Small workshops need help with repetitive handling, such as loading machines, picking parts and presenting products to testers. They have no room for a fence, and the task changes every few weeks. They need a six-axis collaborative robot arm that stands on a bench, finds parts with a camera on its wrist and learns positions when led by hand. It must notice contact with a person and stop, show its state to people around it, and have nothing that snags a sleeve. A technician must be able to exchange one failed drive with hand tools.

The control cabinet is a separate product. The maker has its own machining, assembly and electronics test. It buys from regional forges, foundries, extruders, press shops, sheet-metal shops, moulders, board makers and component distributors.

| Target | Value |
|---|---|
| Yearly volume | 1,000 arms |
| Payload | 4 kg at the tool flange, over the whole reach |
| Reach | 900 mm |
| Joint speed | at least 160°/s |
| Joint range | ±240° at base and tool flange, ±135° elsewhere |
| Repeatability | ±0.1 mm |
| Arm mass | 28 kg at most, for two people to carry |
| Foot, without cable | within a 200 mm square |
| Bench mounting | four M10 bolts and two 6 mm pins on a 150 mm circle |
| Tool mounting | ISO 9409-1-50-4-M6 |
| Tool connection | M8 sockets, eight and five pins; 24 V, 1.5 A |
| Camera | colour, own light, in focus from 120 mm |
| Cabinet supply | 48 V DC, 220 W typical, 20 A at most; separate 48 V enable line, 1 A |
| Protection | IP54, indoors |
| Power loss | holds 4 kg in any pose |

The designer's answer:

**What the stretched arm asks**

I start with the arm held level, because that pose sizes everything behind it. I set 429 mm from shoulder to elbow, 411.5 mm from there to the wrist, and 106 mm on to the last axis. That makes 946 mm. With my estimated link masses, joint 2 must hold 9.81 × (8.5×0.21 + 3.9×0.63 + 1.9×0.84 + 3.2×0.95 + 4×0.95), or about 125 N m. With the wrist turned to its worst angle I allow 130. Joint 3 sees about 52 N m by the same sum. At joint 4 the first wrist link lies on the axis, and the other 7.2 kg at 155 mm would make only 11 N m.

So there are two classes of load. One drive size for all six joints would be simplest to stock. But the bought motor and gear parts of the large drive weigh 2.1 kg, against 0.9 kg for the small. Three large drives at the wrist would add some 32 N m at joint 2 and take it past its rating. Six different drives would save a little mass and multiply the tooling. I take two sizes, three of each. Joint 3 gets the large one, since its 52 N m exceeds the 39 N m that the small one is rated for.

Joint 2 sits 146 mm beside the base axis, and the elbow brings the lower arm back by 130 mm, so that it runs beside the upper arm. With both tubes in one plane they would meet early in the fold. The wrist does return almost to the upper arm's plane, so I stop the elbow at ±155°, where the wrist's centre is still about 175 mm from the upper arm's axis.

**A drive with a hole through it**

±0.1 mm at 946 mm is about 22 arcseconds. One arcminute of backlash in a planetary gear would already be 0.28 mm, so I use strain-wave gears with built-in crossed-roller bearings. The flexspline is held and the circular spline turns, which gives 101:1. Frameless motors sit on the same axis.

The large motor gives 1.8 N m, and 1.8 × 101 × 0.75 is about 135 N m at the joint. Its drive board limits the peak to 185. The small one gives 39 N m rated and 54 peak. At 3,100 and 3,800 rpm they reach about 180 and 225°/s. Joint 1 carries no weight about its own axis on a level bench, but its bearing takes the whole 130 N m as tilting moment. I still have to confirm that against the gear supplier's limit.

Cables outside the arm would snag, and would limit the turning range. They run through a 16 mm stainless tube in every joint, lined with PTFE: two supply leads, one data cable and one camera cable. They twist along the tube. Behind the tool flange there is no such length, so for joint 6 they wind into a flat coil of more than two turns, which opens and closes like a clock spring.

**Holding without current**

A plain friction brake would need a magnet that lifts its full spring force, 147 N in the large joints. I let the friction disc stay clamped and catch it instead. Three springs lift three pins into the path of a three-toothed ratchet on the motor shaft, and the disc then slips until the rotor stands. The solenoid only has to push the pins down and hold them there: 2.6 N of spring through a 37:13 lever, about 7.4 N.

The disc slips at 147 × (0.4×0.0244 + 0.12×0.0272) = 1.9 N m, or 190 N m at the joint. That is above the 130 N m load, but only 14 N m below the gear's 204 N m peak, and friction can vary by more than that. Its spread must be worked out, and the spring chosen to suit, before release. The small joints hold 43 to 53 N m, and 39 after 0.2 mm of wear. The price is free travel: the rotor may turn almost 120° before a tooth meets a pin, so a joint can sag by up to 1.2°. At joint 2 that is 20 mm at full reach. Such a drop could catch a finger under the gripper, so the free travel must be shortened, and the pins must still catch at full speed. More teeth alone won't do: with six, the pins would rise only about 0.2 mm between two of them at that speed, and stronger springs would load the enable line further.

**Seams that a spanner can reach**

Every drive bolts on at its output and at its side port. The cable tube and gear fill the middle, so no straight driver reaches the screws. I start eight hexagon screws in one face, pass the other over their heads and turn it 12° into keyholes. An open-ended torque spanner, 5 mm thick, tightens them from the side, where 5.2 mm is free over the large washers and 5.4 mm over the small. The M5 face holds 8 × 7 kN × 0.051 m × 0.15 = 430 N m by friction, and the M3 face 135. A radial key clocks each seam, and a rubber band closes the gap.

**Shells and small parts**

Housings, arms, elbow, base and end body are A356 gravity die castings. At 3,000 housings of each size a year a metal mould pays, and sand cores make the hollow arms, which pressure die casting would not take. I leave 1.2 mm of stock where they are machined. In the upper arm's neck, 86 mm outside and 76 inside, 130 N m makes only 5 MPa, so stiffness sets the walls and not strength.

Output flanges and gear covers are turned from 6061, and motor shafts from 42CrMo4. The brake plates are stamped, 6,000 of each a year. Caps are moulded in PC-ABS and close on a slanted rim with a sponge O-ring, so that the boards lie open once a cap is off.

**Eyes and wiring at the wrist**

A camera on the tool axis would look at the back of the gripper. I put it in a pod 74 mm to the side, inside a ring of lamps. The pod reaches 52 mm beyond the tool face, so a tool must stay within about 44 mm of the axis on that side. A light ring above the flange shows the arm's state, and a button beside it frees the arm for teaching. The ring stops at the pod's neck, and from the camera's side the pod leaves only about 7 mm of it in view at each edge. So a sealed three-colour lamp in the pod's outer side repeats the state there. It is a bought part that screws into the casting, and its four leads share the plug of the pod's buttons.

Each joint has a drive board, and an encoder board that reads motor and output separately. At 19 bits one step is 0.011 mm at full reach. Contact is judged from motor current, and a second processor can cut the joint's enable. The cabinet's enable line is the only supply of gate drivers and brake solenoids, so opening it there sets all six brakes. Supply leads are 14 AWG as far as joint 4, then 19 AWG behind 10 A fuses.

**Putting it together and taking it apart**

The stator is bonded in first; then gear, cover, shaft and rotor go in as one cartridge. The ratchet is pressed on while the output end is open, so that an anvil takes the force and no bearing does. Output flange, encoder rings and boards follow. The arm grows from the base outward, and the end module comes with its own leads already tied in. Then follow the other cables, bands and caps. To change a drive, the technician takes off caps and bands, unplugs the leads and eases the screws. The arm beyond the drive is turned out of its keyholes first, then the drive itself.

**Check against the brief**

The model below still lacks the brake's shorter free travel and the plug guard, and both hold up its release, as do the spread of the brake's slip torque and the ringing of the arm tubes.

- Yearly volume: castings, mouldings and stampings suit 1,000 arms; the shop's capacity is still to be confirmed.
- Payload and reach: the reach is met with 946 mm. The payload isn't shown yet: 4 kg there takes 125 to 130 N m of 135 rated. The margin is thin, and the masses are estimates. The links must be weighed, and lightened if they come out heavier. The tilting moment on joint 1's bearing is still to be confirmed.
- Speed: met, 180°/s at the slowest joints.
- Range: met by the drives, ±270° at base and tool flange, ±155° at the elbow, ±180° elsewhere. Over an open bench, though, the table stops joint 2 at about 100°, short of the ±135° asked, and with joint 4 folded back the tool flange can meet the forearm. The controller keeps these limits; there are no hard stops. Joint 2 stays open: the buyer has yet to say whether 100° will do, or the shoulder must stand about 220 mm higher.
- Repeatability, contact stop, hand teaching and IP54: to be tested.
- Mass: met on estimate. I budget 22.6 kg; the links add up to about 24.6.
- Foot: met, 181 mm over the cable gland. Both mounting patterns are as given.
- Tool connection: met, with an eight-pin and a five-pin socket; the 24 V converter limits at 1.9 A.
- Camera: met, in focus from 100 mm.
- Supply: joint 2 alone takes about 16 A at peak torque and full speed, so the controller must plan moves within 20 A. That and the 220 W are to be tested. The enable line needs 0.95 A of its 1 A while one brake pulls in; the coils' tolerance has still to be added, and the holding current cut if the sum passes 1 A.
- Power loss: not yet met. By calculation the brakes hold the load, but only after the sag described; the slip torque is to be tested.
- Snagging: not yet met. The arm's own cables run inside, but a tool's cable to the M8 sockets stays outside. A smooth clip-on guard must cover the plugs and the cable down to the flange; its shape has to be worked out so that it hides little of the light ring.
- Visible state: met all round. The light ring shows poorly from the camera's side, where it has a gap of 68°, and there the lamp in the pod's outer side shows the state.
- Drive exchange: to be tried with the spanner.

Two weak spots stay. I estimate that the arm tubes ring at 76 and 78 Hz, above the fastest motor's 63 Hz but with less margin than I like; more would cost about 1.1 kg. The gears also excite them twice a turn, and meet those frequencies at about 2,300 rpm. Whether the controller can damp that, or the tubes must change, has to be worked out before release. And the housings' deep threads lie 3 to 4 mm from a wall, so they need long drills and a jig.

design.py (build123d, millimetres) builds the pieces and their assembly, and ends with product, the parts list, where each made piece names the folder of its shop programs. Its other words: bodies: what moves as one, the first standing still; joins: how the copies of a body hold; joints: a tree, each at 0 in the pose drawn; stops: copies that meet at the end of a range; couples: gears, screws, belts and cables; followers: pushed along until they touch; springs: their two ends; cables: drawn only; order: each copy with the way it comes from, and how far; show: about six seconds of the product at work; stands: false if it is held, hung or bolted down; mounted: what a wall, door or bench holds; yearly: how many are made in a year; spec: the ratings, loads, sizes and flows of such a product; drives: what moves each axis; tools: tool points with their payload; tolerances: datums, sizes and fits that matter, by piece. Part 1 of 4:

FILE: design.py
"""Six-axis collaborative arm with a wrist camera: 900 mm reach, 4 kg payload, 48 V."""

import math
from collections import namedtuple
from functools import cache

from build123d import *


# ---------------------------------------------------------------- Axes
SHOULDER_HEIGHT = 145.2
UPPER_ARM = 429
LOWER_ARM = 411.5
SHOULDER_ANGLE, ELBOW_ANGLE, PITCH_ANGLE, YAW_ANGLE = 20, -95, -15, 90  # joints 2 to 5, from the arm standing straight up
RATIO = 101  # 100:1 strain-wave gear with its flexspline held

# ---------------------------------------------------------------- Threads and fits
Thread = namedtuple("Thread", "d depth point", defaults=[140])  # point: the angle of its drill
PITCH = {2: 0.4, 2.5: 0.45, 3: 0.5, 4: 0.7, 5: 0.8, 6: 1, 8: 1, 10: 0.75, 12: 0.75, 16: 1.5}
CLEARANCE = {2: 2.4, 2.5: 2.9, 3: 3.4, 4: 4.5, 5: 5.5, 10: 11}
SLIP = 0.02  # radial play of pilots and bonded seats
GEAR_PLAY = 0.005  # the gear and its cover are centred by one bore, H7/h6
LEAD_IN = 0.5
EDGE = 0.3
STOCK, BLEND = 1.2, 2  # machining stock and inside corners of castings
DRAFT = math.tan(math.radians(1.5))


# ---------------------------------------------------------------- Joint modules
# A module's origin is where its axis (Z, toward the cap) meets the axis of its port (X).
# The heights of gear, shaft and motor count from the output face.
class Large:
    """Joints 1 to 3."""

    name = "Large"
    radius, belly, crown = 58.6, 60.5, 59.1  # at the faces, at the port's axis, under the cap's edge
    out, top, port = 79.2, 78.5, 66.8  # output face, top of the cap, port face
    rim, trim = (1.4, 34.5, 59.5), (20.5, 44.5, 63)  # lower and upper edge of the trim: back, side, port
    corner, dish, notch = 9, (44, 45), 7.5  # cap: edge radius, sunk centre, depth of the screw notches
    posts = [(49.5, angle, 50) for angle in (45, 135, 225, 315)]  # cap screws: radius, angle, length of the post
    flange, band_width, band_wall = 10, 7, 2
    pilot, bolt_radius, bolt, keyhole = 44, 51, Thread(5, 11.8), 10.5  # face for eight M5x20
    washer = (10, 1)  # 7 kN a screw bears with 170 MPa, and the face holds 430 N m by friction
    gear, spline, ring, cup = 55, 43, 46, 31.3  # radii of the size 25 gear
    gear_face, ring_face, spline_end, ring_end, gear_end, cover_end = 13, 22, 27, 45, 48, 52
    gear_pilot, cam_end = 32, 32
    gear_screws, out_screws, gear_screw = (51, 40), (38.5, 20), Thread(4, 11.2, 118)  # circle radius and length
    journal, bearing, bearing_at = 15, 21, 9.5  # bearings 6806
    track, seal = 15, 18.5  # seal 30 x 37 x 4
    hub = 24.5  # round the rear bearing
    stator, air_gap, stack, end_turns, rotor_seat = 42.5, 27, (57, 85), 4.5, 14.5  # motor 85 x 28
    phase_lead, lead_hole = 2, 8  # 16 AWG in PTFE
    shaft_bore = 11.5  # under the bearings and the rotor
    deck, room, motor_wall, board = 19, 52.8, 53.4, 46
    disc_spring = (0.6, 1.5, 147)  # thickness, free height and force: the brake slips at 1.9 N m, or 190 N m at the joint


class Small:
    """Joints 4 to 6."""

    name = "Small"
    radius, belly, crown = 43, 44.6, 43.4
    out, top, port = 56.7, 58.4, 49.3
    rim, trim = (-0.5, 26, 43.8), (11.7, 31.6, 46.4)
    corner, dish, notch = 5.5, (31.5, 33), 6.4
    posts = [(33.7, 0, 42), (37.7, 119, 22), (37.7, 256, 22)]
    flange, band_width, band_wall = 4, 6.7, 1.5
    pilot, bolt_radius, bolt, keyhole = 32, 37.5, Thread(3, 8.4), 7.4  # face for eight M3x12
    washer = (7, 0.5)  # 3 kN a screw bears with 135 MPa, and the face holds 135 N m by friction
    gear, spline, ring, cup = 40, 30, 33, 21.3  # radii of the size 17 gear
    gear_face, ring_face, spline_end, ring_end, gear_end, cover_end = 7, 15, 18, 32, 34, 37
    gear_pilot, cam_end = 22, 19
    input_bore, input_end = 9.5, 46  # this gear has its own hollow input shaft 25 x 19, in one piece with the cam
    gear_screws, out_screws, gear_screw = (37, 30), (27, 12), Thread(3, 8.8, 118)
    journal, bearing, bearing_at = 12.5, 18.5, 3.5  # bearings 6805
    track, seal = 14, 17.5  # seal 28 x 35 x 4
    hub = 20.2
    stator, air_gap, stack, end_turns, rotor_seat = 30, 19, (41.5, 54.5), 4, 13.5
    phase_lead, lead_hole = 1.5, 7  # 20 AWG in PTFE
    deck, room, motor_wall, board = 8, 37, 37.3, 36.4
    # The brake's wave spring is pressed down 2.6, so that it slips at 43 to 53 N m at the joint over all tolerances, and at 39 with 0.2 of wear
    preload_spring = (4, 0.45, 3, 3.6, 37)  # width and thickness of its strip, waves, free height and force


BOLTS, BOLT_START, BAYONET = 8, 22.5, 12  # screws of a face, angle of the first, turn into the keyholes
PILOT_LENGTH, PILOT_DEPTH = 2.5, 3
KEY, KEY_LENGTH, KEY_REACH = 2, 8, 0.6  # a radial key clocks each seam; it lifts out of the threaded face when the screws are eased
GEAR_SCREWS, OUT_SCREWS = 12, 16  # holes in the gear's flexspline and circular spline
BAND_GAP, BAND_SEAT, BAND_GRIP = 0.2, 1, 0.6  # under the seat, a torque spanner 5 thick passes over the washers
BAND_LIP, LIP_LENGTH = 0.3, 2.5  # a greased lip is drawn this far into the flange that it seals on
CREST = 4  # half the height of the barrel's rounded belly
CAP_WALL, CAP_PLAY, DISH_DEPTH = 2.6, 0.4, 1
NOTCH_WIDTH, NOTCH_FLOOR, NOTCH_WALL = 7.6, 2, 1.5
SPIGOT, CORD, CORD_ROOM, TRIM_LIP = 4, 2, 1.45, 1  # on its slant the cap's sponge O-ring is squeezed 0.6 to 0.8
TRIM_GAP = 0.3  # under the trim, so that the posts alone set the cap's height
THIN_CORD, THIN_GROOVE = 1, (1.5, 0.8)  # O-rings of the gears and the pod, squeezed 20 %
POST_THREAD, POST_BOSS, DECK_THREAD = Thread(3, 7, 118), 4.3, Thread(3, 5.5, 118)
DECK_CORNER, BOSS_SEAT = 4.2, 12  # milled corners of the deck, and the seat on a boss
LEAD_HOLE_Y, LEAD_SLEEVE = -10, 0.5  # way of the motor leads, and the wall of its sleeve
BEARING_WIDTH, BEARING_GRIP, BEARING_FLOAT, SEAL_WIDTH = 7, 0.008, 0.01, 4  # rear seat N7, front seat G7; the bearings have C3 clearance, as both rings of the rear one are tight
BORE_RING, SHAFT_RING, RING_LAND = (1.5, 0.6, 1.7), (1.2, 0.5, 1.5), 1.3  # snap rings of the rear bearing: thickness, depth of the groove, width
SEAL_AT, TRACK_RELIEF, TRACK_LEAD_IN = 2.3, 0.025, (0.2, 0.7)  # the seal's track is hardened and ground within h11, and a bearing passes clear over it
JOURNAL_GRIP, COLLAR, SLEEVE_GRIP = 0.004, 1.8, 0.015  # bearing seats k5; the small shaft is pressed on to the gear's, and holds 14 N m at least
WAVE_ROOM, WAVE_STRIP, WAVES = 1, (2.2, 0.4), 4  # wave spring under the front bearing: 50 N at 820 MPa
SPRING_BITE = 0.05  # disc and wave springs are drawn this far into what they press
TUBE_RADIUS, TUBE_BORE, TUBE_FOOT, HUB_DROP, LINER, LINER_GRIP = 8, 7, -3, 4.5, 0.4, 0.05  # cable tube 16 x 1
TUBE_GRIP, TUBE_BUSH = 0.022, (9, 10, 4, 0.7)  # its foot is pressed in, H7/u6, and its top runs in a bush: radius, flange, length, flange's height
SHAFT_BORE, BRAKE_JOURNAL, RATCHET_SEAT, CLIP_GROOVE = 8.75, 12, 11, 10.5
RATCHET_GRIP = 0.022  # the ratchet's press fit, H6/s5, holds 6 to 27 N m; in a catch at speed it slips until the brake disc has come up to speed
SHAFT_KEY, SHAFT_KEY_LENGTH, KEYSEAT_DEPTH = 3, 8, 1.8  # DIN 6885 A

# Brake, encoders and boards are laid out alike in both sizes; their heights count from the deck.
PLATE, DISC, LINING, DISC_SPRING_ROOM = 1.5, 1.5, 0.5, 1  # thicknesses of fixed and turning plates
DISC_RADIUS, DISC_BORE, RECESS_RADIUS, DECK_BORE, DISC_SPRING = 27.3, 12.5, 27.5, 21, (21, 27.25)
PRELOAD_BORE, PRELOAD_RADIUS, LUG_RADIUS = 20, 28.6, 3.6
STANDOFF_RADIUS, STANDOFF_ANGLES, STANDOFFS = 32.5, (80, 210, 330), (16, 8)  # the motor plug slides out 7.3 before the third
SLIDE_RADIUS, SLIDE_BORE, SLIDE_LOBE, SLIDE_AT, BRAKE_STROKE = 24.5, 19.5, 4.1, 3, 3  # a light ring with a lobe for each pin
GUIDE_RADIUS, GUIDE, GUIDE_HEAD, GUIDE_TAIL = 16.7, 4.5, (6.4, 0.8), 3.8  # they bear 57 N m, and a catch at full speed puts 44 on them at most
GUIDE_HOLE = 4.9  # it would wedge at a tilt of 11 degrees, and the plate has room for 7
CATCH_RADIUS, CATCH, CATCH_TAIL, CATCH_GAP = 18.7, 5, 4, 1.2  # one pin for each tooth; released, they clear the ratchet by this gap
RIVET_WIDTH, RIVET_HEIGHT = 1.35, 0.2  # riveted heads, in diameters of the tail
# The three springs push 1.3 N set and 2.6 N released. At full speed they lift the pins 1.6 between two teeth, or 1.0 in the wrist
SPRING_WIRE, SPRING_OUTER, SPRING_COILS, SPRING_FREE = 0.32, 5.9, 4.5, 10.2
RATCHET_AT, RATCHET, RATCHET_ROOT, RATCHET_TIP, RATCHET_TEETH, CLIP = 9, 2, 15.5, 20.3, 3, 1.2
TOOTH = (7, 4.5, 1)  # length, width and corner
LEVER, LEVER_AT, FORK_INNER, FORK_OUTER, LEVER_WIDTH = 1, 10.5, 22, 27.5, 14.6
PIVOT_X, PIVOT_AT, PIVOT, PIVOT_HOLE, PIVOT_TAIL, EAR = -37, 6, 2, 2.1, 1.6, 2.6
BEND_RADIUS, SKID, SKID_RELIEF, WALL_SPAN = 1, 10, 2, (-35.2, -28.6)  # two skids of this length hold the released plate level
SOLENOID_X, SOLENOID_SIZE, SOLENOID_AT, SOLENOID_SCREWS, SOLENOID_HOLE = -24, (12, 15, 20), 14, (18, 30), 2.2  # close holes to ISO 273 place it
PLUNGER, PLUNGER_STROKE = 6, 1.3  # it starts against 4.1 N and holds 7.7 N at most
FOOT_RADIUS, FOOT_ANGLES, FOOT_PINS = 33, (141, 151.5), (132, 159.5)  # screws and dowels of the solenoid bracket
FOOT_PIN, FOOT_PIN_LENGTH, FOOT_PIN_DEPTH, FOOT_PIN_HOLE = 2, 6, 4, 2.1  # they place it within 0.4 degrees
RING_RADIUS, RING_BORE, RING_DISC, READ_RADIUS = 17.25, 10, 1.2, 13.5  # nonius rings of 32 pole pairs for the iC-MU150
RING_GAP = 1.3  # from a ring to the board: 0.9 of chip and 0.4 of air
RING_HUB, HUB_HEIGHT, SET_SCREW, SET_SCREW_ANGLE = 2.5, 2.7, 2, 240  # hubs of both rings
TUBE_END = 25
BUNDLE, GROMMET, GROMMET_NECK, TIE = 3.75, (8.5, 1), (5.2, 4), (2.5, 1)  # radius of the leads; flange and neck of their grommet; tie
COUPLER, COUPLER_AT = (6, 4.6, 9), 25.3  # of the camera cable
BOARD, BOARD_BORE, BOARD_HOLE, ENCODER_RADIUS = 1.6, 7, 3.2, 28.5
PORT_NOTCH, SOLENOID_NOTCH = (25, 12), (-17, -8.5, 12)
SOLENOID_FACE = SOLENOID_SIZE[1] / 2
ENCODER_AT = PLATE + STANDOFFS[0]
DRIVE_AT = ENCODER_AT + BOARD + STANDOFFS[1]
SHAFT_END = ENCODER_AT - RING_GAP - RING_DISC
OUTPUT_RING_AT = ENCODER_AT + BOARD + RING_GAP
DISC_TOP = -DISC_SPRING_ROOM
RECESS_DEPTH = DISC_SPRING_ROOM + DISC + LINING
SLIDE_TOP = SLIDE_AT + DISC

# Plugs: kind, x, y and angle on their board
SIGNAL_WAYS = {"Brake plug": 2, "Data plug": 4, "Camera plug": 5, "Signal plug": 6, "Analogue plug": 7, "Pod plug": 8, "Tool plug": 10}
SIGNAL_PITCH, SIGNAL_DEPTH, SIGNAL_HEIGHT = 1.25, 4.3, 7.3  # JST GH, top entry, mated
# Amass XT30PW and MR30PW lie on the board, with their mouth toward Y: ways, pitch, width, span of the legs
POWER_PLUGS = {"Power plug": (2, 5, 10.2, 11), "Motor plug": (3, 3.5, 12, 13)}
POWER_BODY, POWER_HEIGHT, LEGS_AT = (3.1, 13.1, 21.5), 5.2, 10  # from the pins: back and mouth of the socket, end of the plug
PIN_HOLE, LEG_HOLE = 1.9, 1
DRIVE_PLUGS = {
    "tube power": ("Power plug", -15, 19.7, -90),
    "port power": ("Power plug", 17, -9.5, 0),
    "motor": ("Motor plug", -3.5, -20.5, -90),
    "tube data": ("Signal plug", -22, 19, 90),
    "port data": ("Signal plug", -5, 30.4, 0),
    "brake": ("Brake plug", -12.8, 5, 90),
    "sensor": ("Brake plug", -12.8, -4, 90),
}
STACK_AT, STACK, STACK_SOCKET = (17.5, 15), (3.2, 7.9), 4.4  # 2 x 6 pins from the drive board down to the encoder board

# ---------------------------------------------------------------- Base
BASE_HEIGHT = SHOULDER_HEIGHT - Large.out
BASE_RADIUS, BASE_RIM, BASE_FLARE = 89, 4.5, (72.8, 33.5)
BASE_FLOOR, POCKET_RADIUS, POCKET_AT = 10.5, 17, 77.5
ANCHOR_RADIUS, ANCHOR_SEAT, DOWEL, DOWEL_DEPTH = 75, 22, 6, 7  # four M10 bolts and two pins
BASE_WALL, BASE_DECK, BASE_MOUTH = 5.5, 16, 50
HATCH_RADIUS, HATCH_DEPTH, HATCH, HATCH_SCREWS = 62, 5, 3, 56  # the cover is as thick as its screws, so that they keep their preload
HATCH_THREAD = Thread(3, 6.5)
HATCH_SEAL, HATCH_CORD, HATCH_GROOVE = 52.3, 1.5, (2, 1.2)  # O-ring under the cover, squeezed 20 %
GLAND_FACE, GLAND_AT, GLAND_SEAT, GLAND_WALL = 66.5, 20, 28, 7
CONNECTOR, CONNECTOR_Y, CONNECTOR_SCREWS = (34, 24, 24), 22, 24

# ---------------------------------------------------------------- Arms and elbow
ELBOW_REACH, ELBOW_OFFSET = 65.7, 50.5  # small face from axis 3, and its centre from the large face
ELBOW_WALL, ELBOW_FLANGES = 3.8, (16, 11.5)
# Outer edge of the bend, from the large face to the small one
ELBOW_BACK = [(-58.6, 0), (-57.6, 15.5), (-54, 31), (-47.2, 45.7), (-37.6, 58.7), (-25.6, 69.6), (-12, 78), (2.8, 84.2), (18.2, 88.5), (34, 91.2), (49.8, 92.7), (65.7, 93.5)]
Arm = namedtuple("Arm", "size length flange flare waist wall")
UPPER = Arm(Large, UPPER_ARM - 2 * Large.port, 8.6, (57.9, 53, 48.3), 45.6, 5)
LOWER = Arm(Small, LOWER_ARM - ELBOW_REACH - Small.port, 4, (42.6, 39, 35.9), 34.4, 4)
FLARE_AT = (0, 0.29, 0.59)  # places of those radii, from the band to the waist
ARM_ROOT, NECK_WALL = 1.5, 5  # the wall thickens toward the flanges

# ---------------------------------------------------------------- End module
# Its origin is that of joint 6, with X toward the camera pod.
END_TOP, LIGHT_TOP, SEAM, TOOL_RIM, TOOL_FACE = -Small.out, -95.7, -99.6, -107, -113.2
END_FOOT, END_ROOM, END_LIP = 43.5, 35.5, 5.3  # inside
LIGHT_INNER, LIGHT_GAP, LIGHT_CUTTER = 40.9, 34, 4  # the ring stops at the neck
WINDOW_RADIUS, WINDOW_WIDTH, WINDOW_MARGIN, WINDOW_END = 38, 8, 14, 320  # ways of the light between the feet
WING_RIB, WING_WALL, WING_TOP, WING_REACH = 33.5, 2.6, 7, 3  # the ring's light guides: radius of the lamps, wall, height, degrees into a window's ends
LIGHT_GATE, BEZEL_GATE, GATE_POCKET = (-39, 0), (93, -24.5), (5, 0.8)  # gates of the light ring and the bezel; a pocket in each one's seat takes the vestige
# Tool flange ISO 9409-1-50-4-M6
TOOL_BOSS, TOOL_RECESS, TOOL_RECESS_DEPTH, TOOL_CIRCLE, TOOL_THREAD, TOOL_PIN, TOOL_PIN_DEPTH = 31.5, 15.75, 6, 25, Thread(6, 8), 6, 7
TOOL_ROUND, RIM_SCREWS, RIM_START, RIM_THREAD, RIM_SINK = 3.5, 36.5, 30, Thread(4, 10), 4.2
RIM_RELIEF = 2  # the rim's threads begin this deep, so that the screws stretch over 1.3 diameters
RIM_PIN, RIM_PIN_LENGTH, RIM_PIN_AT = 3, 8, (39.5, 0)  # clocks the flange to the camera
RIM_BOSS, RIM_BOSS_HEIGHT = 5, 17
IO_RADIUS, IO_POSTS, IO_ANGLES, IO_POST, IO_THREAD = 34.8, 22, (30, 150, 270), 6, Thread(3, 7)
TIE_POST, TIE_POST_AT, TIE_EYE = 20, (28, 248), 3.5  # the arm's leads are tied to it: length, radius and angle, and the tie's eye
# Each lead winds out of joint 6's tube into a flat coil, which opens and closes like a clock spring as the joint turns
HELIX_RADIUS, HELIX_PITCH = 5, 36  # in the tube
COIL_INNER, COIL_RADIUS, COIL_TURNS = 12, 22.5, 2  # the part of a turn to the tie comes on top
FREE_ANGLE, FREE_AT, SOCKET_ANGLES, SOCKET_AT = 61, -77.5, (-90, -135), -71.5
BUTTON, BUTTON_SEAT, BUTTON_RIM, BUTTON_LENGTH = 12, 15, 2.4, 13
SOCKET, SOCKET_SEAT, SOCKET_RIM, SOCKET_LENGTH = 10, 13, 1.5, 12
POD_TOP, POD_BEZEL, POD_FRONT = -50, -157.6, -165.7
POD_ROWS = {SEAM: (44.6, 104.6, 36), -132: (45.5, 103.1, 34.2), POD_FRONT: (47.3, 100.6, 30.9)}  # near side, far side, half width
POD_FULLNESS, DOME_FULLNESS, DOME_APEX = 3.8, (2.9, 3.8), 72.5
DOME_WALL, COVER_WALL, COVER_FLOOR = 4.5, 3, 4
NECK_ROWS = [(SEAM - STOCK, 20), (-86, 19.5), (-74, 18.5), (-66, 15), (-61, 7)]  # height and half width
NECK_WAY = (22, 20, -82)  # width, height and level of the cable way
STRIP_WIDTH, STRIP_END, STRIP, STRIP_PLAY = 21, -97, 1.2, 0.3
SIDE_BUTTONS = ((-85, 0), (-63, 25))  # height and tilt
STATUS_AT, STATUS_TILT, STATUS_SINK, STATUS_RIM, STATUS_LENGTH = -74, 14, 1, 2, 10  # lamp in the pod's outer side, square to its skin; thread and seat are those of the sockets
SCALLOP, SCALLOP_RADIUS, SCALLOP_AT = (58.8, 20.5), 5, -106
COVER_SCREWS, COVER_THREAD, ACCESS = [(54, 25), (54, -25), (85.5, -24)], Thread(3, 5), 6.5
BEZEL_SCREWS, BEZEL_WALL, BEZEL_SINK, DIFFUSER = [(92, 19), (92, -19), (54.5, 13.5), (54.5, -13.5)], 2, 2.6, 2
POD_LAND, LAMP_LAND, BEZEL_LEDGE, BEZEL_CORNER = 1.6, 0.9, 0.8, 2  # places of the O-rings under the cover and the light module
LENS_X, LENS_RING, LENS_BORE, GLASS = 74, 11, 8.75, (9.5, 1)
LAMP_SCREWS, LENS_WINDOW = [(LENS_X, 19), (LENS_X, -17)], 12
LAMP_X, LAMP_WELL, LAMP_WAY = 92.2, 9.5, 7.5  # the lamp's socket stands in a well of the cover, and its plug passes the bracket
CAMERA, CAMERA_LENGTH, CAMERA_SCREWS = 29, 38, [(64, 10), (84, 10)]
BRACKET, BRACKET_SCREWS = 2, [(94, 11), (94, -11), (70, 26), (82, 26)]
EXTENDER, EXTENDER_POSTS, EXTENDER_POST = ((55, -14), (88, 20)), [(64, -9), (84, -9), (74, 15.5)], 6
IO_PLUGS = {
    "power": ("Power plug", 0, 27, 180),
    "data": ("Signal plug", 15.5, -18.5, 0),
    "free": ("Brake plug", -12, 21, 0),
    "digital": ("Tool plug", -1, -13.5, 0),
    "analogue": ("Analogue plug", -14.5, -10, 90),
    "pod": ("Pod plug", 25, 1, 90),
}
EXTENDER_PLUGS = {
    "arm": ("Data plug", 65.5, 14, 90),
    "camera": ("Camera plug", 74, -10, 0),
    "body": ("Pod plug", 59, 1.5, 90),
    "buttons": ("Tool plug", 83, 2.5, 90),  # six ways for the buttons, four for the status lamp
    "lamp": ("Brake plug", 83, 15.5, 0),
}
LAMP_PLUG = ("Brake plug", LAMP_X - LENS_X, 0, 90)  # on the light board's back

X, Y, Z = Vector(1, 0, 0), Vector(0, 1, 0), Vector(0, 0, 1)
UP = (Align.CENTER, Align.CENTER, Align.MIN)
DOWN = (Align.CENTER, Align.CENTER, Align.MAX)


# ================================================================ Features
def polar(radius, angle):
    return radius * math.cos(math.radians(angle)), radius * math.sin(math.radians(angle))


def bolt_circle(radius, count=BOLTS, start=BOLT_START):
    return [polar(radius, start + 360 * k / count) for k in range(count)]


def gear_holes(s):
    return bolt_circle(s.gear_screws[0], GEAR_SCREWS, 180 / GEAR_SCREWS)


def out_holes(s):
    return bolt_circle(s.out_screws[0], OUT_SCREWS, 0)


def outline(points, plane=Plane.XY):
    """A face through corners (u, v); a corner (u, v, um, vm) is reached by an arc through (um, vm)."""
    with BuildSketch(plane) as sketch:
        with BuildLine():
            for start, end in zip(points, [*points[1:], points[0]]):
                if len(end) == 4:
                    ThreePointArc(start[:2], end[2:], end[:2])
                else:
                    Line(start[:2], end)
        make_face()
    return sketch.sketch


def sector(inner, outer, start, end, z):
    middle = (start + end) / 2
    return outline([polar(outer, start), (*polar(outer, end), *polar(outer, middle)), polar(inner, end), (*polar(inner, start), *polar(inner, middle))], Plane.XY.offset(z))


def turned(points):
    """A solid of revolution about Z through corners (radius, z)."""
    with BuildPart() as part:
        revolve(outline(points, Plane.XZ), Axis.Z)
    return part.part


def ring(inner, outer, low, high):
    return turned([(inner, low), (outer, low), (outer, high), (inner, high)])


def o_ring(radius, z, cord=THIN_CORD):
    """Drawn round, as it is before it is squeezed."""
    with BuildPart() as part:
        with Locations((0, 0, z)):
            Torus(radius, cord / 2)
    return part.part


def laid_ring(line, cord=THIN_CORD):
    """An O-ring along its groove; it is endless, but drawn round and with a hairline gap"""
    path = line.edge().trim(0.0005, 0.9995)
    with BuildPart() as part:
        with BuildSketch(Plane(path @ 0, z_dir=path % 0)):
            Circle(cord / 2)
        sweep(path=path)
    return part.part


def parallel_line(wire, reach, z, steps=160):
    """The closed line at z that runs reach outside a wire."""
    spots = [wire @ (k / steps) for k in range(steps)]
    turn = math.copysign(1, sum(a.cross(b).Z for a, b in zip(spots, spots[1:] + spots[:1])))
    points = [spot + (spots[(k + 1) % steps] - spots[k - 1]).cross(Z).normalized() * (turn * reach) + Z * z for k, spot in enumerate(spots)]
    return Wire([Edge.make_spline(points, periodic=True)])


def cut_seal_groove(line, z):
    """Up from a face at z; line(grow, z) gives its course."""
    width, depth = THIN_GROOVE
    extrude(Face(line(width / 2, z), [line(-width / 2, z)]), depth, dir=Z, mode=Mode.SUBTRACT)


def post(radius, low, high, taper=0.0):
    """A pillar that grows by taper for each millimetre of its height."""
    return turned([(0, low), (radius, low), (radius + taper * (high - low), high), (0, high)])


def rounded_corner(radius, z, size, up):
    """The quarter round that takes a profile from its rim, at radius, over to the face at z."""
    bulge = size * (1 - math.sqrt(0.5))
    return radius - size, z, radius - bulge, z - up * bulge


def drill_point(d, angle=140):
    return d / 2 / math.tan(math.radians(angle / 2))


def core_hole(thread):
    """Diameter and depth of the hole that is drilled for a blind thread."""
    return round(thread.d - PITCH[thread.d], 2), round(thread.depth + 1.55 * PITCH[thread.d], 2)


def tapped(thread):
    """A blind thread down from z = 0."""
    d, depth = core_hole(thread)
    return turned([(0, 0), (thread.d / 2, 0), (thread.d / 2, -thread.depth), (d / 2, -thread.depth), (d / 2, -depth), (0, -depth - drill_point(d, thread.point))])


def reamed(d, depth):
    """A blind dowel hole down from z = 0."""
    pilot = d - 0.2
    return turned([(0, 0), (d / 2, 0), (d / 2, -depth), (pilot / 2, -depth), (pilot / 2, -depth - 0.6), (0, -depth - 0.6 - drill_point(pilot))])


def jig_hole(d, depth):
    """The same, as it is drilled and reamed in a jig."""
    return turned([(0, 0), (d / 2, 0), (d / 2, -depth), (0, -depth - drill_point(d, 118))])


def place(shape, points, plane=Plane.XY, mode=Mode.ADD):
    """Joins a shape to the part that is being built, at each point of a plane."""
    add([plane.location * Pos(*point) * shape for point in points], mode=mode)


def cut(shape, points=((0, 0),), plane=Plane.XY):
    place(shape, points, plane, Mode.SUBTRACT)


def under(z):
    """The plane at z as seen from below."""
    return Plane((0, 0, z), X, -Z)


def flipped(points):
    return [(x, -y) for x, y in points]


def key_slot(s, depth):
    """The slot of the seam's key, down from z = 0."""
    with BuildPart() as slot:
        with BuildSketch():
            with Locations((s.radius - KEY_LENGTH / 2 + 0.5, 0)):
                SlotCenterToCenter(KEY_LENGTH + 1, KEY)
        extrude(amount=-depth)
    return slot.part


def cut_socket_face(s, plane):
    """The face that takes a flange: pilot bore, eight threads and the key's slot. The plane's Z points out of it."""
    cut(post(s.radius + 0.5, 0, STOCK + 0.5), plane=plane)
    cut(turned([(0, 0), (s.pilot + LEAD_IN, 0), (s.pilot, -LEAD_IN), (s.pilot, -PILOT_DEPTH), (0, -PILOT_DEPTH)]), plane=plane)
    cut(tapped(s.bolt), bolt_circle(s.bolt_radius), plane)
    cut(key_slot(s, KEY_REACH), plane=plane)


def keyhole_angles():
    return [BOLT_START + 360 * k / BOLTS for k in range(BOLTS)]


def cut_keyholes(s, thickness, plane):
    """Keyholes that pass over the screws' heads and washers, and the key's slot. The plane's Z points into the flange."""
    with BuildSketch(plane, mode=Mode.PRIVATE) as holes:
        for angle in keyhole_angles():
            SlotArc(Edge.make_circle(s.bolt_radius, start_angle=angle, end_angle=angle + BAYONET), CLEARANCE[s.bolt.d])
            with Locations(polar(s.bolt_radius, angle + BAYONET)):
                Circle(s.keyhole / 2)
    extrude(holes.sketch, thickness + 0.3, dir=plane.z_dir, mode=Mode.SUBTRACT)
    cut(key_slot(s, KEY - KEY_REACH), plane=Plane(plane.origin, plane.x_dir, -plane.z_dir))


# ================================================================ Housings, caps, trim and bands
def band_end(s):
    """Height of the housing's edge above the band."""
    return -s.out + s.flange + BAND_GAP + s.band_width


def barrel_radius(s, z):
    """The belly lies on the die's parting, so that both ends have draft"""
    rise, fall = (s.belly - s.crown) / (s.top - s.corner), (s.belly - s.radius) / -band_end(s)
    if abs(z) < CREST:
        return s.belly - (rise - fall) * z / 2 - (rise + fall) * (z * z + CREST * CREST) / (4 * CREST)
    return s.belly - rise * z if z > 0 else s.belly + fall * z


def barrel_side(s, low, high, inset=0.0):
    r = lambda z: barrel_radius(s, z) - inset
    return [(r(low), low), (r(-CREST), -CREST), (r(CREST), CREST, r(0), 0), (r(high), high)]


def barrel(s, low, high, inset=0.0):
    return turned([(0, low), *barrel_side(s, low, high, inset), (0, high)])


def slant_height(s, edge, x):
    """Height at x of the arc through an edge's three heights."""
    back, side, front = edge
    z = (s.belly**2 + (back**2 + front**2) / 2 - side**2) / (back + front - 2 * side)
    centre = (front - back) * (front + back - 2 * z) / (4 * s.belly)
    return z + math.sqrt(centre**2 + (side - z) ** 2 - (x - centre) ** 2)


def above(s, edge, lift=0.0, margin=15):
    """All that lies above a slanted edge."""
    reach, height = s.belly + margin, lambda x: slant_height(s, edge, x) + lift
    with BuildPart() as block:
        extrude(outline([(-reach, height(-reach)), (reach, height(reach), 0, height(0)), (reach, 2 * s.top), (-reach, 2 * s.top)], Plane.XZ), reach, both=True)
    return block.part


def port_plane(s):
    return Plane((s.port, 0, 0), -Y, X)


def port_blend(s):
    """The port, flowing out of the barrel: from its round face to a saddle that ends just under the barrel's skin."""
    spread, fullness, sink, steps = math.sin(math.radians(83)), 3.3, 0.15, 48

    def rib(angle, t):
        c, n = math.cos(angle), math.sin(angle)
        size = ((abs(c) / (s.belly * spread)) ** fullness + (abs(n) / (s.radius + 5.5)) ** fullness) ** (-1 / fullness)
        z = size * n
        r = s.belly - math.hypot(z, 8) * (s.belly - barrel_radius(s, math.copysign(s.radius, z))) / s.radius - sink
        y = size * c * r / s.belly
        end = Vector(math.sqrt(r * r - y * y), y, z)
        start = Vector(s.port, s.radius * c, s.radius * n)
        knee = Vector(min((r * r - y * start.Y) / end.X, s.port - 2), start.Y, start.Z)
        return start * (1 - t) ** 2 + knee * (2 * t * (1 - t)) + end * t * t

    loop = lambda t: Wire([Edge.make_spline([rib(2 * math.pi * (k / steps - 0.2), t) for k in range(steps)], periodic=True, parameters=list(range(steps + 1)))])
    loops = [loop(t / 6) for t in range(7)]
    skin = [*Shell.make_loft(loops).faces(), *Shell.make_loft([loops[-1], Vertex(0, 0, 0)], ruled=True).faces(), Face(loops[0])]
    return Solid(Shell(skin)).fix()


def post_foot(s, length):
    """Height on which a cap post of that length stands."""
    return s.top - s.notch - NOTCH_FLOOR - length


def post_bosses(s):
    return [(polar(radius, angle), post_foot(s, length)) for radius, angle, length in s.posts if post_foot(s, length) > s.deck + 1]


def housing_levels(s):
    """Lip, gear seat, stator shoulder and the roof over the winding."""
    return band_end(s) - BAND_SEAT, s.cover_end - s.out, s.stack[1] - s.out, s.stack[1] + s.end_turns + 0.5 - s.out


def pillar(s, height):
    return post(POST_BOSS + 0.5, s.deck, height + STOCK, -DRAFT)


@cache
def housing_skin(s):
    """The outside of the casting, with the spigot that enters the cap."""
    lip, inset = housing_levels(s)[0] - STOCK, CAP_WALL + CAP_PLAY
    with BuildPart() as spigot:
        add(barrel(s, -10, s.top, inset))
        cut(above(s, s.rim, SPIGOT))
        add(barrel(s, -10, s.deck + STOCK, inset))
        for spot, height in post_bosses(s):
            with BuildPart(mode=Mode.PRIVATE) as boss:
                place(pillar(s, height), [spot])
                add(barrel(s, -10, s.top, inset + 0.1), mode=Mode.INTERSECT)
            add(boss.part)
    with BuildPart() as skin:
        add(barrel(s, lip, s.top))
        add(port_blend(s))
        split(bisect_by=Plane.XY.offset(lip))
        cut(above(s, s.rim))
        add(spigot.part)
        place(post(s.radius - 0.6, -2, STOCK), [(0, 0)], port_plane(s))
    return skin.part


def cap_room(s):
    """The cored room above the deck."""
    with BuildPart() as room:
        add(post(s.room, s.deck + STOCK, s.top + 10, 0.7 * DRAFT))
        for spot, height in post_bosses(s):
            cut(pillar(s, height), [spot])
    return room.part


def gear_room(s):
    """The cored room for gear and motor."""
    lip, seat, shoulder, roof = housing_levels(s)
    steps = [(s.gear, lip - 10, seat), (s.stator, seat - STOCK, shoulder), (s.stator - 1.5, shoulder - STOCK, roof), (DECK_BORE, roof - STOCK, s.deck + 2 * STOCK)]
    side = [corner for r, low, high in steps for corner in ((r - STOCK, low), (r - STOCK - 0.7 * DRAFT * (high - STOCK - low), high - STOCK))]
    return turned([(0, side[0][1]), *side, (0, side[-1][1])])


def port_room(s):
    """The cored pocket behind the port; above the deck it opens into the cap, over a chamfer on which the milled face runs out."""
    seat = housing_levels(s)[1]
    ledge, floor, mouth = seat + s.gear_screw.depth + 3.5, s.deck + STOCK + 0.6, s.pilot - STOCK
    walls = turned([(0, -s.out), (s.gear + 3.5, -s.out), (s.gear + 3.5, ledge - 2), (s.motor_wall, ledge + 2), (s.motor_wall, s.deck - 1.5), (s.room - 1.6, floor), (0, floor + 2)])
    with BuildPart() as room:
        place(post(mouth - DRAFT * (s.port - 10), 10 - s.port, 6, DRAFT), [(0, 0)], port_plane(s))
        cut(walls)
    return room.part


@cache
def housing_casting(s):
    with BuildPart() as casting:
        add(housing_skin(s))
        cut(cap_room(s))
        cut(gear_room(s))
        cut(port_room(s))
    return casting.part


def deck_threads():
    return [polar(STANDOFF_RADIUS, angle) for angle in STANDOFF_ANGLES] + [polar(FOOT_RADIUS, angle) for angle in FOOT_ANGLES]


def foot_pins():
    return [polar(FOOT_RADIUS, angle) for angle in FOOT_PINS]


def deck_posts(s):
    return [polar(radius, angle) for radius, angle, length in s.posts if post_foot(s, length) < s.deck + 1]


def lead_level(s):
    return s.stack[1] + s.end_turns / 2 - s.out


def deck_face(s):
    with BuildSketch(Plane.XY.offset(s.deck)) as deck:
        Circle(s.room - 0.2)
        for spot, _ in post_bosses(s):
            with Locations(spot):
                Circle(POST_BOSS + 0.7, mode=Mode.SUBTRACT)
        if post_bosses(s):
            fillet([v for v in deck.vertices() if abs(v.Y) > 1 and math.hypot(v.X, v.Y) > s.room - 0.3], DECK_CORNER)
    return deck.sketch


def housing(s):
    lip, seat, shoulder, roof = housing_levels(s)
    neck = s.radius - s.band_wall
    with BuildPart() as part:
        add(housing_casting(s))
        # Output end: band seat, gear bore and stator bore
        cut(turned([(0, lip - 3), (s.port, lip - 3), (s.port, band_end(s)), (neck, band_end(s)), (neck, lip), (s.gear + LEAD_IN, lip), (s.gear, lip + LEAD_IN),
                    (s.gear, seat), (s.stator + LEAD_IN, seat), (s.stator, seat + LEAD_IN), (s.stator, shoulder), (s.stator - 1.5, shoulder), (s.stator - 1.5, roof),
                    (DECK_BORE, roof), (DECK_BORE, s.deck), (0, s.deck)]))
        cut(tapped(s.gear_screw), gear_holes(s), under(seat))
        # Cap end: deck, recess of the brake disc, seats of the posts
        extrude(deck_face(s), STOCK + 2, dir=Z, mode=Mode.SUBTRACT)
        cut(post(RECESS_RADIUS, s.deck - RECESS_DEPTH, s.deck))
        cut(tapped(DECK_THREAD), deck_threads(), Plane.XY.offset(s.deck))
        cut(tapped(POST_THREAD), deck_posts(s), Plane.XY.offset(s.deck))
        cut(jig_hole(FOOT_PIN, FOOT_PIN_DEPTH), foot_pins(), Plane.XY.offset(s.deck))
        for spot, height in post_bosses(s):
            cut(post(BOSS_SEAT / 2, height, s.top), [spot])
            cut(tapped(POST_THREAD), [spot], Plane.XY.offset(height))
        # Port
        cut_socket_face(s, port_plane(s))
        cut(post(s.lead_hole / 2, s.stator - 6, s.motor_wall + 1), [(LEAD_HOLE_Y, lead_level(s))], Plane.YZ)
    return part.part


def lead_sleeve(s):
    return ring(s.lead_hole / 2 - LEAD_SLEEVE, s.lead_hole / 2 + 0.05, s.stator, s.motor_wall)


def cap_profile(s, inset):
    edge, top = s.corner - inset, s.top - inset
    side = barrel_side(s, -8, s.top - s.corner, inset)
    return [(0, -8), *side, rounded_corner(side[-1][0], top, edge, 1), (s.dish[1], top), (s.dish[0], top - DISH_DEPTH), (0, top - DISH_DEPTH)]


def notch(s, radius, angle, grow, low, high):
    """A screw's notch in the cap's edge, widening upward."""
    with BuildPart() as pocket:
        for z in (low, high):
            with BuildSketch(Plane.XY.offset(z).rotated((0, 0, angle))):
                with Locations((radius + 10, 0)):
                    SlotCenterToCenter(20, NOTCH_WIDTH + 2 * grow + 2 * DRAFT * (z - low))
        loft()
    return pocket.part


def cap(s):
    floor = s.top - s.notch
    with BuildPart() as hollow:
        add(turned(cap_profile(s, CAP_WALL)))
        for radius, angle, _ in s.posts:
            cut(notch(s, radius, angle, NOTCH_WALL, floor - NOTCH_FLOOR, s.top))
    with BuildPart() as part:
        add(turned(cap_profile(s, 0)))
        cut(hollow.part)
        add(above(s, s.trim), mode=Mode.INTERSECT)
        for radius, angle, _ in s.posts:
            cut(notch(s, radius, angle, 0, floor, s.top + 1))
            cut(post(CLEARANCE[3] / 2, floor - NOTCH_FLOOR - 0.1, floor + 0.1), [polar(radius, angle)])
    return part.part


def trim(s):
    with BuildPart() as rebate:
        add(barrel(s, -10, s.top, TRIM_LIP))
        cut(above(s, s.rim, CORD_ROOM))
    with BuildPart() as part:
        add(barrel(s, -8, s.top))
        cut(barrel(s, -10, s.top + 1, CAP_WALL))
        add(above(s, s.rim, TRIM_GAP), mode=Mode.INTERSECT)
        cut(above(s, s.trim))
        cut(rebate.part)
    return part.part


def cap_ring(s):
    """The O-ring as it lies on the housing's slanted shoulder; it is endless, but drawn round and with a hairline gap"""
    def spot(angle):
        r = barrel_radius(s, slant_height(s, s.rim, polar(s.radius, angle)[0])) - (TRIM_LIP + CAP_WALL + CAP_PLAY) / 2
        x, y = polar(r, angle)
        return x, y, slant_height(s, s.rim, x) + CORD_ROOM / 2

    path = Edge.make_spline([spot(0.05 + 359.9 * k / 24) for k in range(25)])
    with BuildPart() as part:
        with BuildSketch(Plane(path @ 0, z_dir=path % 0)):
            Circle(CORD / 2)
        sweep(path=path, is_frenet=True)
    return part.part


def band(s):
    """Drawn as moulded: its collar is stretched on to the seat, and its lip bends on the flange."""
    inner, collar, tip = s.radius - s.band_wall, s.band_width - BAND_SEAT, -BAND_GAP - BAND_LIP
    grip = inner - BAND_GRIP
    return turned([(inner, tip + LIP_LENGTH), (s.radius - 2 * EDGE, tip), (s.radius - EDGE, tip), (s.radius, EDGE), (s.radius, s.band_width - EDGE), (s.radius - EDGE, s.band_width),
                   (grip, s.band_width), (grip, collar), (inner, collar)])


# ================================================================ Base, arms and elbow
def anchors():
    return bolt_circle(ANCHOR_RADIUS, 4, 45)


def base_side(inset):
    return [(BASE_RADIUS - inset, BASE_RIM), (Large.radius - inset, BASE_HEIGHT, BASE_FLARE[0] - inset, BASE_FLARE[1])]


def base_face():
    return Plane((0, 0, BASE_HEIGHT), Y, Z)


def gland_plane():
    return Plane((0, GLAND_FACE, GLAND_AT), X, Y)

@cache
def base_room():
    mouth = Large.pilot - STOCK
    with BuildPart() as room:
        add(turned([(0, BASE_RIM), *base_side(BASE_WALL + 0.7), (0, BASE_HEIGHT)]))
        add(post(BASE_RADIUS, BASE_FLOOR, BASE_HEIGHT - BASE_DECK), mode=Mode.INTERSECT)
        fillet(room.faces().filter_by(GeomType.PLANE).edges(), BLEND)
        cut(post(POCKET_RADIUS + BASE_WALL + 2, 0, BASE_HEIGHT), bolt_circle(POCKET_AT, 4, 45))
        cut(post(GLAND_SEAT / 2 + BASE_WALL, -GLAND_WALL, 30), plane=gland_plane())
        add(post(BASE_MOUTH, -15, BASE_FLOOR + 1))
        add(post(mouth, BASE_FLOOR, BASE_HEIGHT + 15))
    return room.part


@cache
def base_skin():
    with BuildPart() as skin:
        add(turned([(0, -STOCK), (BASE_RADIUS + 0.15, -STOCK), *base_side(0), (Large.radius - 0.2, BASE_HEIGHT + STOCK), (0, BASE_HEIGHT + STOCK)]))
        pocket = post(POCKET_RADIUS, BASE_FLOOR + STOCK, BASE_HEIGHT + 2, 0.7 * DRAFT)
        cut(pocket.fillet(BLEND, pocket.edges().sort_by(Axis.Z)[:1]), bolt_circle(POCKET_AT, 4, 45))
    return skin.part


def make_base():
    with BuildPart() as part:
        add(base_skin())
        cut(base_room())
        # Underside: table face, recess of the cover with its groove, dowel holes
        cut(turned([(0, -2), (BASE_RADIUS + 1, -2), (BASE_RADIUS + 1, 0), (HATCH_RADIUS, 0), (HATCH_RADIUS, HATCH_DEPTH), (0, HATCH_DEPTH)]))
        cut(ring(HATCH_SEAL - HATCH_GROOVE[0] / 2, HATCH_SEAL + HATCH_GROOVE[0] / 2, HATCH_DEPTH, HATCH_DEPTH + HATCH_GROOVE[1]))
        cut(tapped(HATCH_THREAD), bolt_circle(HATCH_SCREWS, 4, 45), under(HATCH_DEPTH))
        cut(reamed(DOWEL, DOWEL_DEPTH), bolt_circle(ANCHOR_RADIUS, 2, 0), under(0))
        # Top: face for joint 1, seats and holes of the anchor bolts
        cut_socket_face(Large, base_face())
        cut(post(ANCHOR_SEAT / 2, BASE_FLOOR, BASE_FLOOR + 2), anchors())
        cut(post(CLEARANCE[10] / 2, -1, BASE_FLOOR + 1), anchors())
        # Cable entry
        cut(post(GLAND_SEAT / 2, 0, 30), plane=gland_plane())
        cut(post(8, -GLAND_WALL - 1, 1), plane=gland_plane())
    return part.part


def connector_screws():
    return [(side * CONNECTOR_SCREWS / 2, CONNECTOR_Y) for side in (-1, 1)]


def make_base_cover():
    with BuildPart() as part:
        with BuildSketch():
            Circle(HATCH_RADIUS - 0.3)
            with Locations(*bolt_circle(HATCH_SCREWS, 4, 45), *connector_screws()):
                Circle(CLEARANCE[3] / 2, mode=Mode.SUBTRACT)
        extrude(amount=HATCH)
    return part.part


def arm_levels(arm):
    """From a face: the far side of the screws' groove, and the end of the band."""
    edge = arm.flange + BAND_GAP + arm.size.band_width
    return edge - BAND_SEAT, edge


def arm_neck(arm):
    """It leaves the spanner's jaws a head's width behind each screw's axis."""
    return arm.size.bolt_radius - HEADS["ISO4017"][arm.size.bolt.d][0]


def arm_bore(arm):
    return arm_neck(arm) - NECK_WALL


def waisted(arm, inset, start, tips):
    """A solid with the arm's waisted side from start to its mirror image, closed by the corners tips."""
    edge, middle = arm_levels(arm)[1], arm.length / 2
    half = [(r - inset, edge + (middle - edge) * t) for r, t in zip(arm.flare, FLARE_AT)]
    if inset:
        half[0] = (half[0][0] - ARM_ROOT, start)
    side = [*half, (arm.waist - inset, middle), *[(r, arm.length - z) for r, z in reversed(half)]]
    with BuildPart() as solid:
        with BuildSketch(Plane.XZ) as section:
            with BuildLine():
                Spline(*side)
                Polyline(side[-1], *[(r, arm.length - z) for r, z in reversed(tips)], *tips, side[0])
            make_face()
            if inset:
                fillet(section.vertices().group_by(Axis.X)[-1], 3 * BLEND)
        revolve(axis=Axis.Z)
    return solid.part


def arm_skin(arm):
    blank, end, edge = arm.size.radius + STOCK, -PILOT_LENGTH - STOCK, arm_levels(arm)[1]
    return waisted(arm, 0, 0, [(0, end - 1.5), (arm.size.pilot + STOCK, end), (arm.size.pilot + STOCK, -STOCK - 0.5), (blank, -STOCK), (blank, edge - 1)])


def arm_room(arm):
    bore, edge = arm_bore(arm), arm_levels(arm)[1]
    return waisted(arm, arm.wall, edge + 10, [(0, -25), (bore, -25), (bore, edge + 1)])


def arm_end(arm):
    """What is turned on each end: pilot, face, rim, the screws' groove and the band's seat."""
    s, (groove, edge) = arm.size, arm_levels(arm)
    pilot, neck, seat = s.pilot - SLIP, arm_neck(arm), s.radius - s.band_wall
    return [(pilot - LEAD_IN, -PILOT_LENGTH), (pilot, LEAD_IN - PILOT_LENGTH), (pilot, 0), (s.radius - EDGE, 0), (s.radius, EDGE), (s.radius, arm.flange),
            (neck, arm.flange), (neck, groove), (seat, groove), (seat, edge)]


def arm_faces(arm):
    return Plane.XY, Plane((0, 0, arm.length), -X, -Z)


def arm_tube(arm):
    far, edge = arm.size.radius + 3, arm_levels(arm)[1]
    with BuildPart() as part:
        add(arm_skin(arm))
        cut(arm_room(arm))
        for plane in arm_faces(arm):
            cut(turned([(0, -6), (0, -PILOT_LENGTH), *arm_end(arm), (far, edge), (far, -6)]), plane=plane)
            cut_keyholes(arm.size, arm.flange, plane)
    return part.part


def elbow_faces():
    """The elbow's origin is the middle of its large face; Z points into it, X to the lower arm."""
    return Plane((0, 0, 0), Y, -Z), Plane((ELBOW_REACH, 0, ELBOW_OFFSET), -Y, X)


def elbow_body(inset):
    """Circles that fan out round the inner corner."""
    wide, high = ELBOW_REACH - Large.radius, ELBOW_OFFSET - Small.radius
    sections = []
    for k, (x, z) in enumerate(ELBOW_BACK):
        turn = math.pi / 2 * k / (len(ELBOW_BACK) - 1)
        back, crook = Vector(x, 0, z), Vector(ELBOW_REACH - wide * math.cos(turn), 0, high * math.sin(turn))
        across = (crook - back).normalized()
        plane, radius = Plane((back + crook) / 2, across, across.cross(Y)), (crook - back).length / 2 - inset
        sections.append(Wire([Edge.make_three_point_arc(*[plane.from_local_coords(polar(radius, start + k)) for k in (0, 60, 120)]) for start in (-60, 60, 180)]))
    return Solid.make_loft(sections)


@cache
def elbow_room():
    with BuildPart() as room:
        add(elbow_body(ELBOW_WALL))
        with Locations((ELBOW_REACH - ELBOW_FLANGES[1] - 100, 0, ELBOW_FLANGES[0])):
            Box(200, 200, 200, align=UP, mode=Mode.INTERSECT)
        fillet(room.faces().filter_by(GeomType.PLANE).edges(), BLEND)
        for s, plane, depth in zip((Large, Small), elbow_faces(), ELBOW_FLANGES):
            place(post(s.pilot - STOCK, -depth - 3, 20), [(0, 0)], plane)
    return room.part


def make_elbow():
    with BuildPart() as part:
        add(elbow_body(0))
        cut(elbow_room())
        for s, plane in zip((Large, Small), elbow_faces()):
            cut_socket_face(s, plane)
    return part.part


# ================================================================ Drive train
# These pieces stand on the module's output face.
def output_flange_profile(s):
    """Corners of the section: the underside, the rim, the gear's side and the bore."""
    pilot, spigot, top, seat = s.pilot - SLIP, s.gear_pilot - SLIP, s.bearing_at + BEARING_WIDTH, s.bearing_at - WAVE_ROOM
    below = [(TUBE_BORE + 1, -HUB_DROP), (13, -HUB_DROP), (15, -PILOT_LENGTH), (pilot - LEAD_IN, -PILOT_LENGTH), (pilot, LEAD_IN - PILOT_LENGTH), (pilot, 0), (s.radius - EDGE, 0), (s.radius, EDGE)]
    beside = [(s.radius, s.flange - EDGE), (s.radius - EDGE, s.flange), (s.spline, s.flange), (s.spline, s.gear_face), (spigot, s.gear_face), (spigot, top - LEAD_IN), (spigot - LEAD_IN, top)]
    slide = s.bearing + BEARING_FLOAT
    bore = [(slide + LEAD_IN, top), (slide, top - LEAD_IN), (slide, seat), (TUBE_RADIUS + LEAD_IN, seat),
            (TUBE_RADIUS, seat - LEAD_IN), (TUBE_RADIUS, TUBE_FOOT), (TUBE_BORE, TUBE_FOOT), (TUBE_BORE, 1 - HUB_DROP)]
    return below, beside, bore


def out_screw_seat(s):
    """Diameter and floor of the counterbores in the output flange."""
    d = s.gear_screw.d
    return 2 * d + 0.5 * (d == 3), d + 0.2 - PILOT_LENGTH


def flange_grooves(s):
    """Inner and outer radius and both ends of the grooves whose O-rings keep the grease in: on the spigot, and round the front bearing."""
    width, depth = THIN_GROOVE
    spigot, bore = s.gear_face + 0.7, s.bearing_at + 1
    return (s.gear_pilot - depth, s.gear_pilot, spigot, spigot + width), (s.bearing, s.bearing + depth, bore, bore + width)


def cover_groove(s):
    """The same for the O-ring between the flexspline and the gear cover."""
    width, depth = THIN_GROOVE
    return s.ring - 0.3, s.ring - 0.3 + width, s.gear_end, s.gear_end + depth


def ring_in(groove):
    inner, outer, low, high = groove
    return o_ring((inner + outer) / 2, (low + high) / 2)


def output_flange(s):
    below, beside, bore = output_flange_profile(s)
    width, floor = out_screw_seat(s)
    with BuildPart() as part:
        add(turned([*below, *beside, *bore]))
        for groove in flange_grooves(s):
            cut(ring(*groove))
        cut(post(CLEARANCE[s.gear_screw.d] / 2, floor, s.gear_face + 1), out_holes(s))
        cut(post(width / 2, -HUB_DROP, floor), out_holes(s))
        cut_keyholes(s, s.flange, Plane.XY)
    return part.part


def bore_ring_groove(s):
    """The rear bearing takes the gear's thrust both ways: each of its rings lies between a shoulder and a snap ring."""
    thickness, depth, _ = BORE_RING
    return s.bearing - 0.1, s.bearing + depth, s.gear_end - BEARING_WIDTH - thickness - 0.05, s.gear_end - BEARING_WIDTH


def shaft_ring_groove():
    """In the small joints the motor shaft's foot takes this ring's place."""
    thickness, depth, _ = SHAFT_RING
    return Large.journal - depth, Large.journal + 0.1, Large.gear_end, Large.gear_end + thickness + 0.05


def snap_ring(inner, outer, low, high):
    with BuildPart() as part:
        add(ring(inner, outer, low, high))
        with Locations((outer, 0, low)):
            Box(8, 3, high - low, align=UP, mode=Mode.SUBTRACT)
    return part.part


def bore_ring(s):
    (thickness, _, width), (_, floor, _, high) = BORE_RING, bore_ring_groove(s)
    return snap_ring(floor - width, floor, high - thickness, high)


def make_shaft_ring():
    (thickness, _, width), (floor, _, low, _) = SHAFT_RING, shaft_ring_groove()
    return snap_ring(floor, floor + width, low, low + thickness)


def gear_cover_profile(s):
    """Corners of the section: the gear's side, the motor's side and the bore."""
    low, top, rim, hub = bore_ring_groove(s)[2] - RING_LAND, s.gear_end + SEAL_AT + SEAL_WIDTH, s.gear - GEAR_PLAY, s.hub
    below = [(hub - EDGE, low), (hub, low + EDGE), (hub, s.gear_end), (rim - EDGE, s.gear_end), (rim, s.gear_end + EDGE)]
    beside = [(rim, s.cover_end - LEAD_IN), (rim - LEAD_IN, s.cover_end), (s.seal + 2.5, s.cover_end), (s.seal + 2, top)]
    grip = s.bearing - BEARING_GRIP
    bore = [(s.seal + LEAD_IN, top), (s.seal, top - LEAD_IN), (s.seal, s.gear_end), (grip, s.gear_end), (grip, low + EDGE), (grip + EDGE, low)]
    return below, beside, bore


def gear_cover(s):
    with BuildPart() as part:
        add(turned([corner for side in gear_cover_profile(s) for corner in side]))
        cut(ring(*bore_ring_groove(s)))
        cut(ring(*cover_groove(s)))
        cut(post(CLEARANCE[s.gear_screw.d] / 2, s.gear_end - 1, s.cover_end + 1), gear_holes(s))
    return part.part


def deck_height(s):
    return s.out + s.deck


def rotor_span(s):
    return s.gear_end + SEAL_AT + SEAL_WIDTH + 1.2, s.stack[1] + 1.5


def shaft_steps(s):
    """Radius, lower and upper end of each step. The large shaft runs through the gear; the small one begins at the rear bearing."""
    (low, high), deck, journal = rotor_span(s), deck_height(s), s.journal + JOURNAL_GRIP
    in_gear = {"front journal": (journal, s.bearing_at + BEARING_WIDTH), "cam seat": (s.journal + 1 - SLIP, s.cam_end), "collar": (s.journal + COLLAR, s.gear_end - BEARING_WIDTH),
               "rear journal": (journal, s.gear_end + 0.6)}
    in_motor = {"track": (s.track - TRACK_RELIEF, low), "rotor seat": (s.rotor_seat - SLIP, high + 2), "brake journal": (BRAKE_JOURNAL - SLIP, deck + RATCHET_AT),
                "ratchet seat": (RATCHET_SEAT + RATCHET_GRIP, deck + RATCHET_AT + RATCHET + CLIP / 2), "ring seat": (RATCHET_SEAT - SLIP, deck + SHAFT_END)}
    steps, start = (in_gear | in_motor, s.bearing_at) if s is Large else (in_motor, s.gear_end)
    starts = [start, *(end for _, end in steps.values())]
    return {name: (radius, start, end) for (name, (radius, end)), start in zip(steps.items(), starts)}


def step_corners(name, radius, low, high):
    """With a lead-in on the end from which its part comes."""
    deep, long = TRACK_LEAD_IN if name == "track" else (EDGE, EDGE)
    if name in ("front journal", "cam seat"):
        return [(radius - deep, low), (radius, low + long), (radius, high)]
    if name in ("collar", "rear journal", "ratchet seat"):
        return [(radius, low), (radius, high)]
    return [(radius, low), (radius, high - long), (radius - deep, high)]


def shaft_bore_profile(s):
    """Corners of the wide bore, from the gear's end."""
    if s is Large:
        return [(s.shaft_bore, s.bearing_at), (s.shaft_bore, s.stack[1]), (SHAFT_BORE, s.stack[1] + drill_point(2 * (s.shaft_bore - SHAFT_BORE)))]
    seat, floor = s.journal - SLEEVE_GRIP, s.input_end + 1
    return [(seat + EDGE, s.gear_end), (seat, s.gear_end + EDGE), (seat, floor), (SHAFT_BORE, floor)]


def keyseat_plane():
    return Plane((Large.journal + 1 - KEYSEAT_DEPTH, 0, (Large.bearing_at + BEARING_WIDTH + Large.cam_end) / 2 + 0.4), Z, X)


def clip_groove(s):
    low = deck_height(s) + RATCHET_AT + RATCHET
    return CLIP_GROOVE, BRAKE_JOURNAL, low, low + CLIP + 0.1


def motor_shaft(s):
    corners = [corner for name, sizes in shaft_steps(s).items() for corner in step_corners(name, *sizes)]
    with BuildPart() as part:
        add(turned([*corners, (SHAFT_BORE, corners[-1][1]), *reversed(shaft_bore_profile(s))]))
        cut(ring(*clip_groove(s)))
        if s is Large:
            cut(ring(*shaft_ring_groove()))
            with BuildSketch(keyseat_plane()):
                SlotOverall(SHAFT_KEY_LENGTH, SHAFT_KEY)
            extrude(amount=4, mode=Mode.SUBTRACT)
    return part.part


def cable_tube_profile(s):
    """Ground all over: the foot for its press fit, the rest for the bush and the encoder ring."""
    foot, shank, step, top = TUBE_RADIUS + TUBE_GRIP, TUBE_RADIUS - SLIP, s.bearing_at, deck_height(s) + TUBE_END
    return [(TUBE_BORE, TUBE_FOOT), (foot - EDGE, TUBE_FOOT), (foot, TUBE_FOOT + EDGE), (foot, step), (shank, step), (shank, top - EDGE), (shank - EDGE, top), (TUBE_BORE + EDGE, top), (TUBE_BORE, top - EDGE)]


def make_tube_bush():
    """Its flange stands on z = 0."""
    radius, flange, length, height = TUBE_BUSH
    bore, grip = TUBE_RADIUS + SLIP, radius + 0.02
    return turned([(bore, height - length), (radius - EDGE, height - length), (grip, height - length + EDGE), (grip, 0), (flange, 0), (flange, height), (bore, height)])


def cable_tube(s):
    return turned(cable_tube_profile(s))


def cable_liner(s):
    return ring(TUBE_BORE - LINER, TUBE_BORE + LINER_GRIP, -HUB_DROP, deck_height(s) + TUBE_END + 0.5)


def roller_level(s):
    return (s.spline_end + s.ring_end) / 2


def circular_spline(s):
    step = s.bearing_at + BEARING_WIDTH + 0.3
    with BuildPart() as part:
        add(turned([(s.gear_pilot, s.gear_face), (s.spline, s.gear_face), (s.spline, s.spline_end), (s.cup + 0.05, s.spline_end), (s.cup + 0.05, step), (s.gear_pilot, step)]))
        cut(post(s.gear_screw.d / 2, s.gear_face, s.spline_end - 1), out_holes(s))
    return part.part


def inner_race(s):
    r, mid = s.ring - 0.4, roller_level(s)
    return turned([(s.cup + 1.7, s.spline_end), (r, s.spline_end), (r, mid - 2), (r + 2, mid), (r, mid + 2), (r, s.ring_end - 0.5), (s.cup + 1.7, s.ring_end - 0.5)])


def outer_race(s):
    r, rim, mid = s.ring, s.gear - GEAR_PLAY, roller_level(s)
    with BuildPart() as part:
        add(turned([(r, s.ring_face), (rim, s.ring_face), (rim, s.ring_end), (r, s.ring_end), (r, mid + 1.65), (r + 1.65, mid), (r, mid - 1.65)]))
        cut(post(CLEARANCE[s.gear_screw.d] / 2, 0, s.gear_end), gear_holes(s))
    return part.part


def cam_start(s):
    return s.bearing_at + BEARING_WIDTH + 0.8


def flexspline(s):
    wall, rim, top = 0.6, s.gear - GEAR_PLAY, s.gear_end
    with BuildPart() as part:
        add(turned([(s.cup - wall, cam_start(s)), (s.cup, cam_start(s)), (s.cup, top - 1.2), (s.ring, top - 1.2), (s.ring, s.ring_end), (rim, s.ring_end), (rim, top),
                    (s.ring, top), (s.ring, top - wall), (s.cup - wall, top - wall)]))
        cut(post(CLEARANCE[s.gear_screw.d] / 2, 0, top + 1), gear_holes(s))
    return part.part
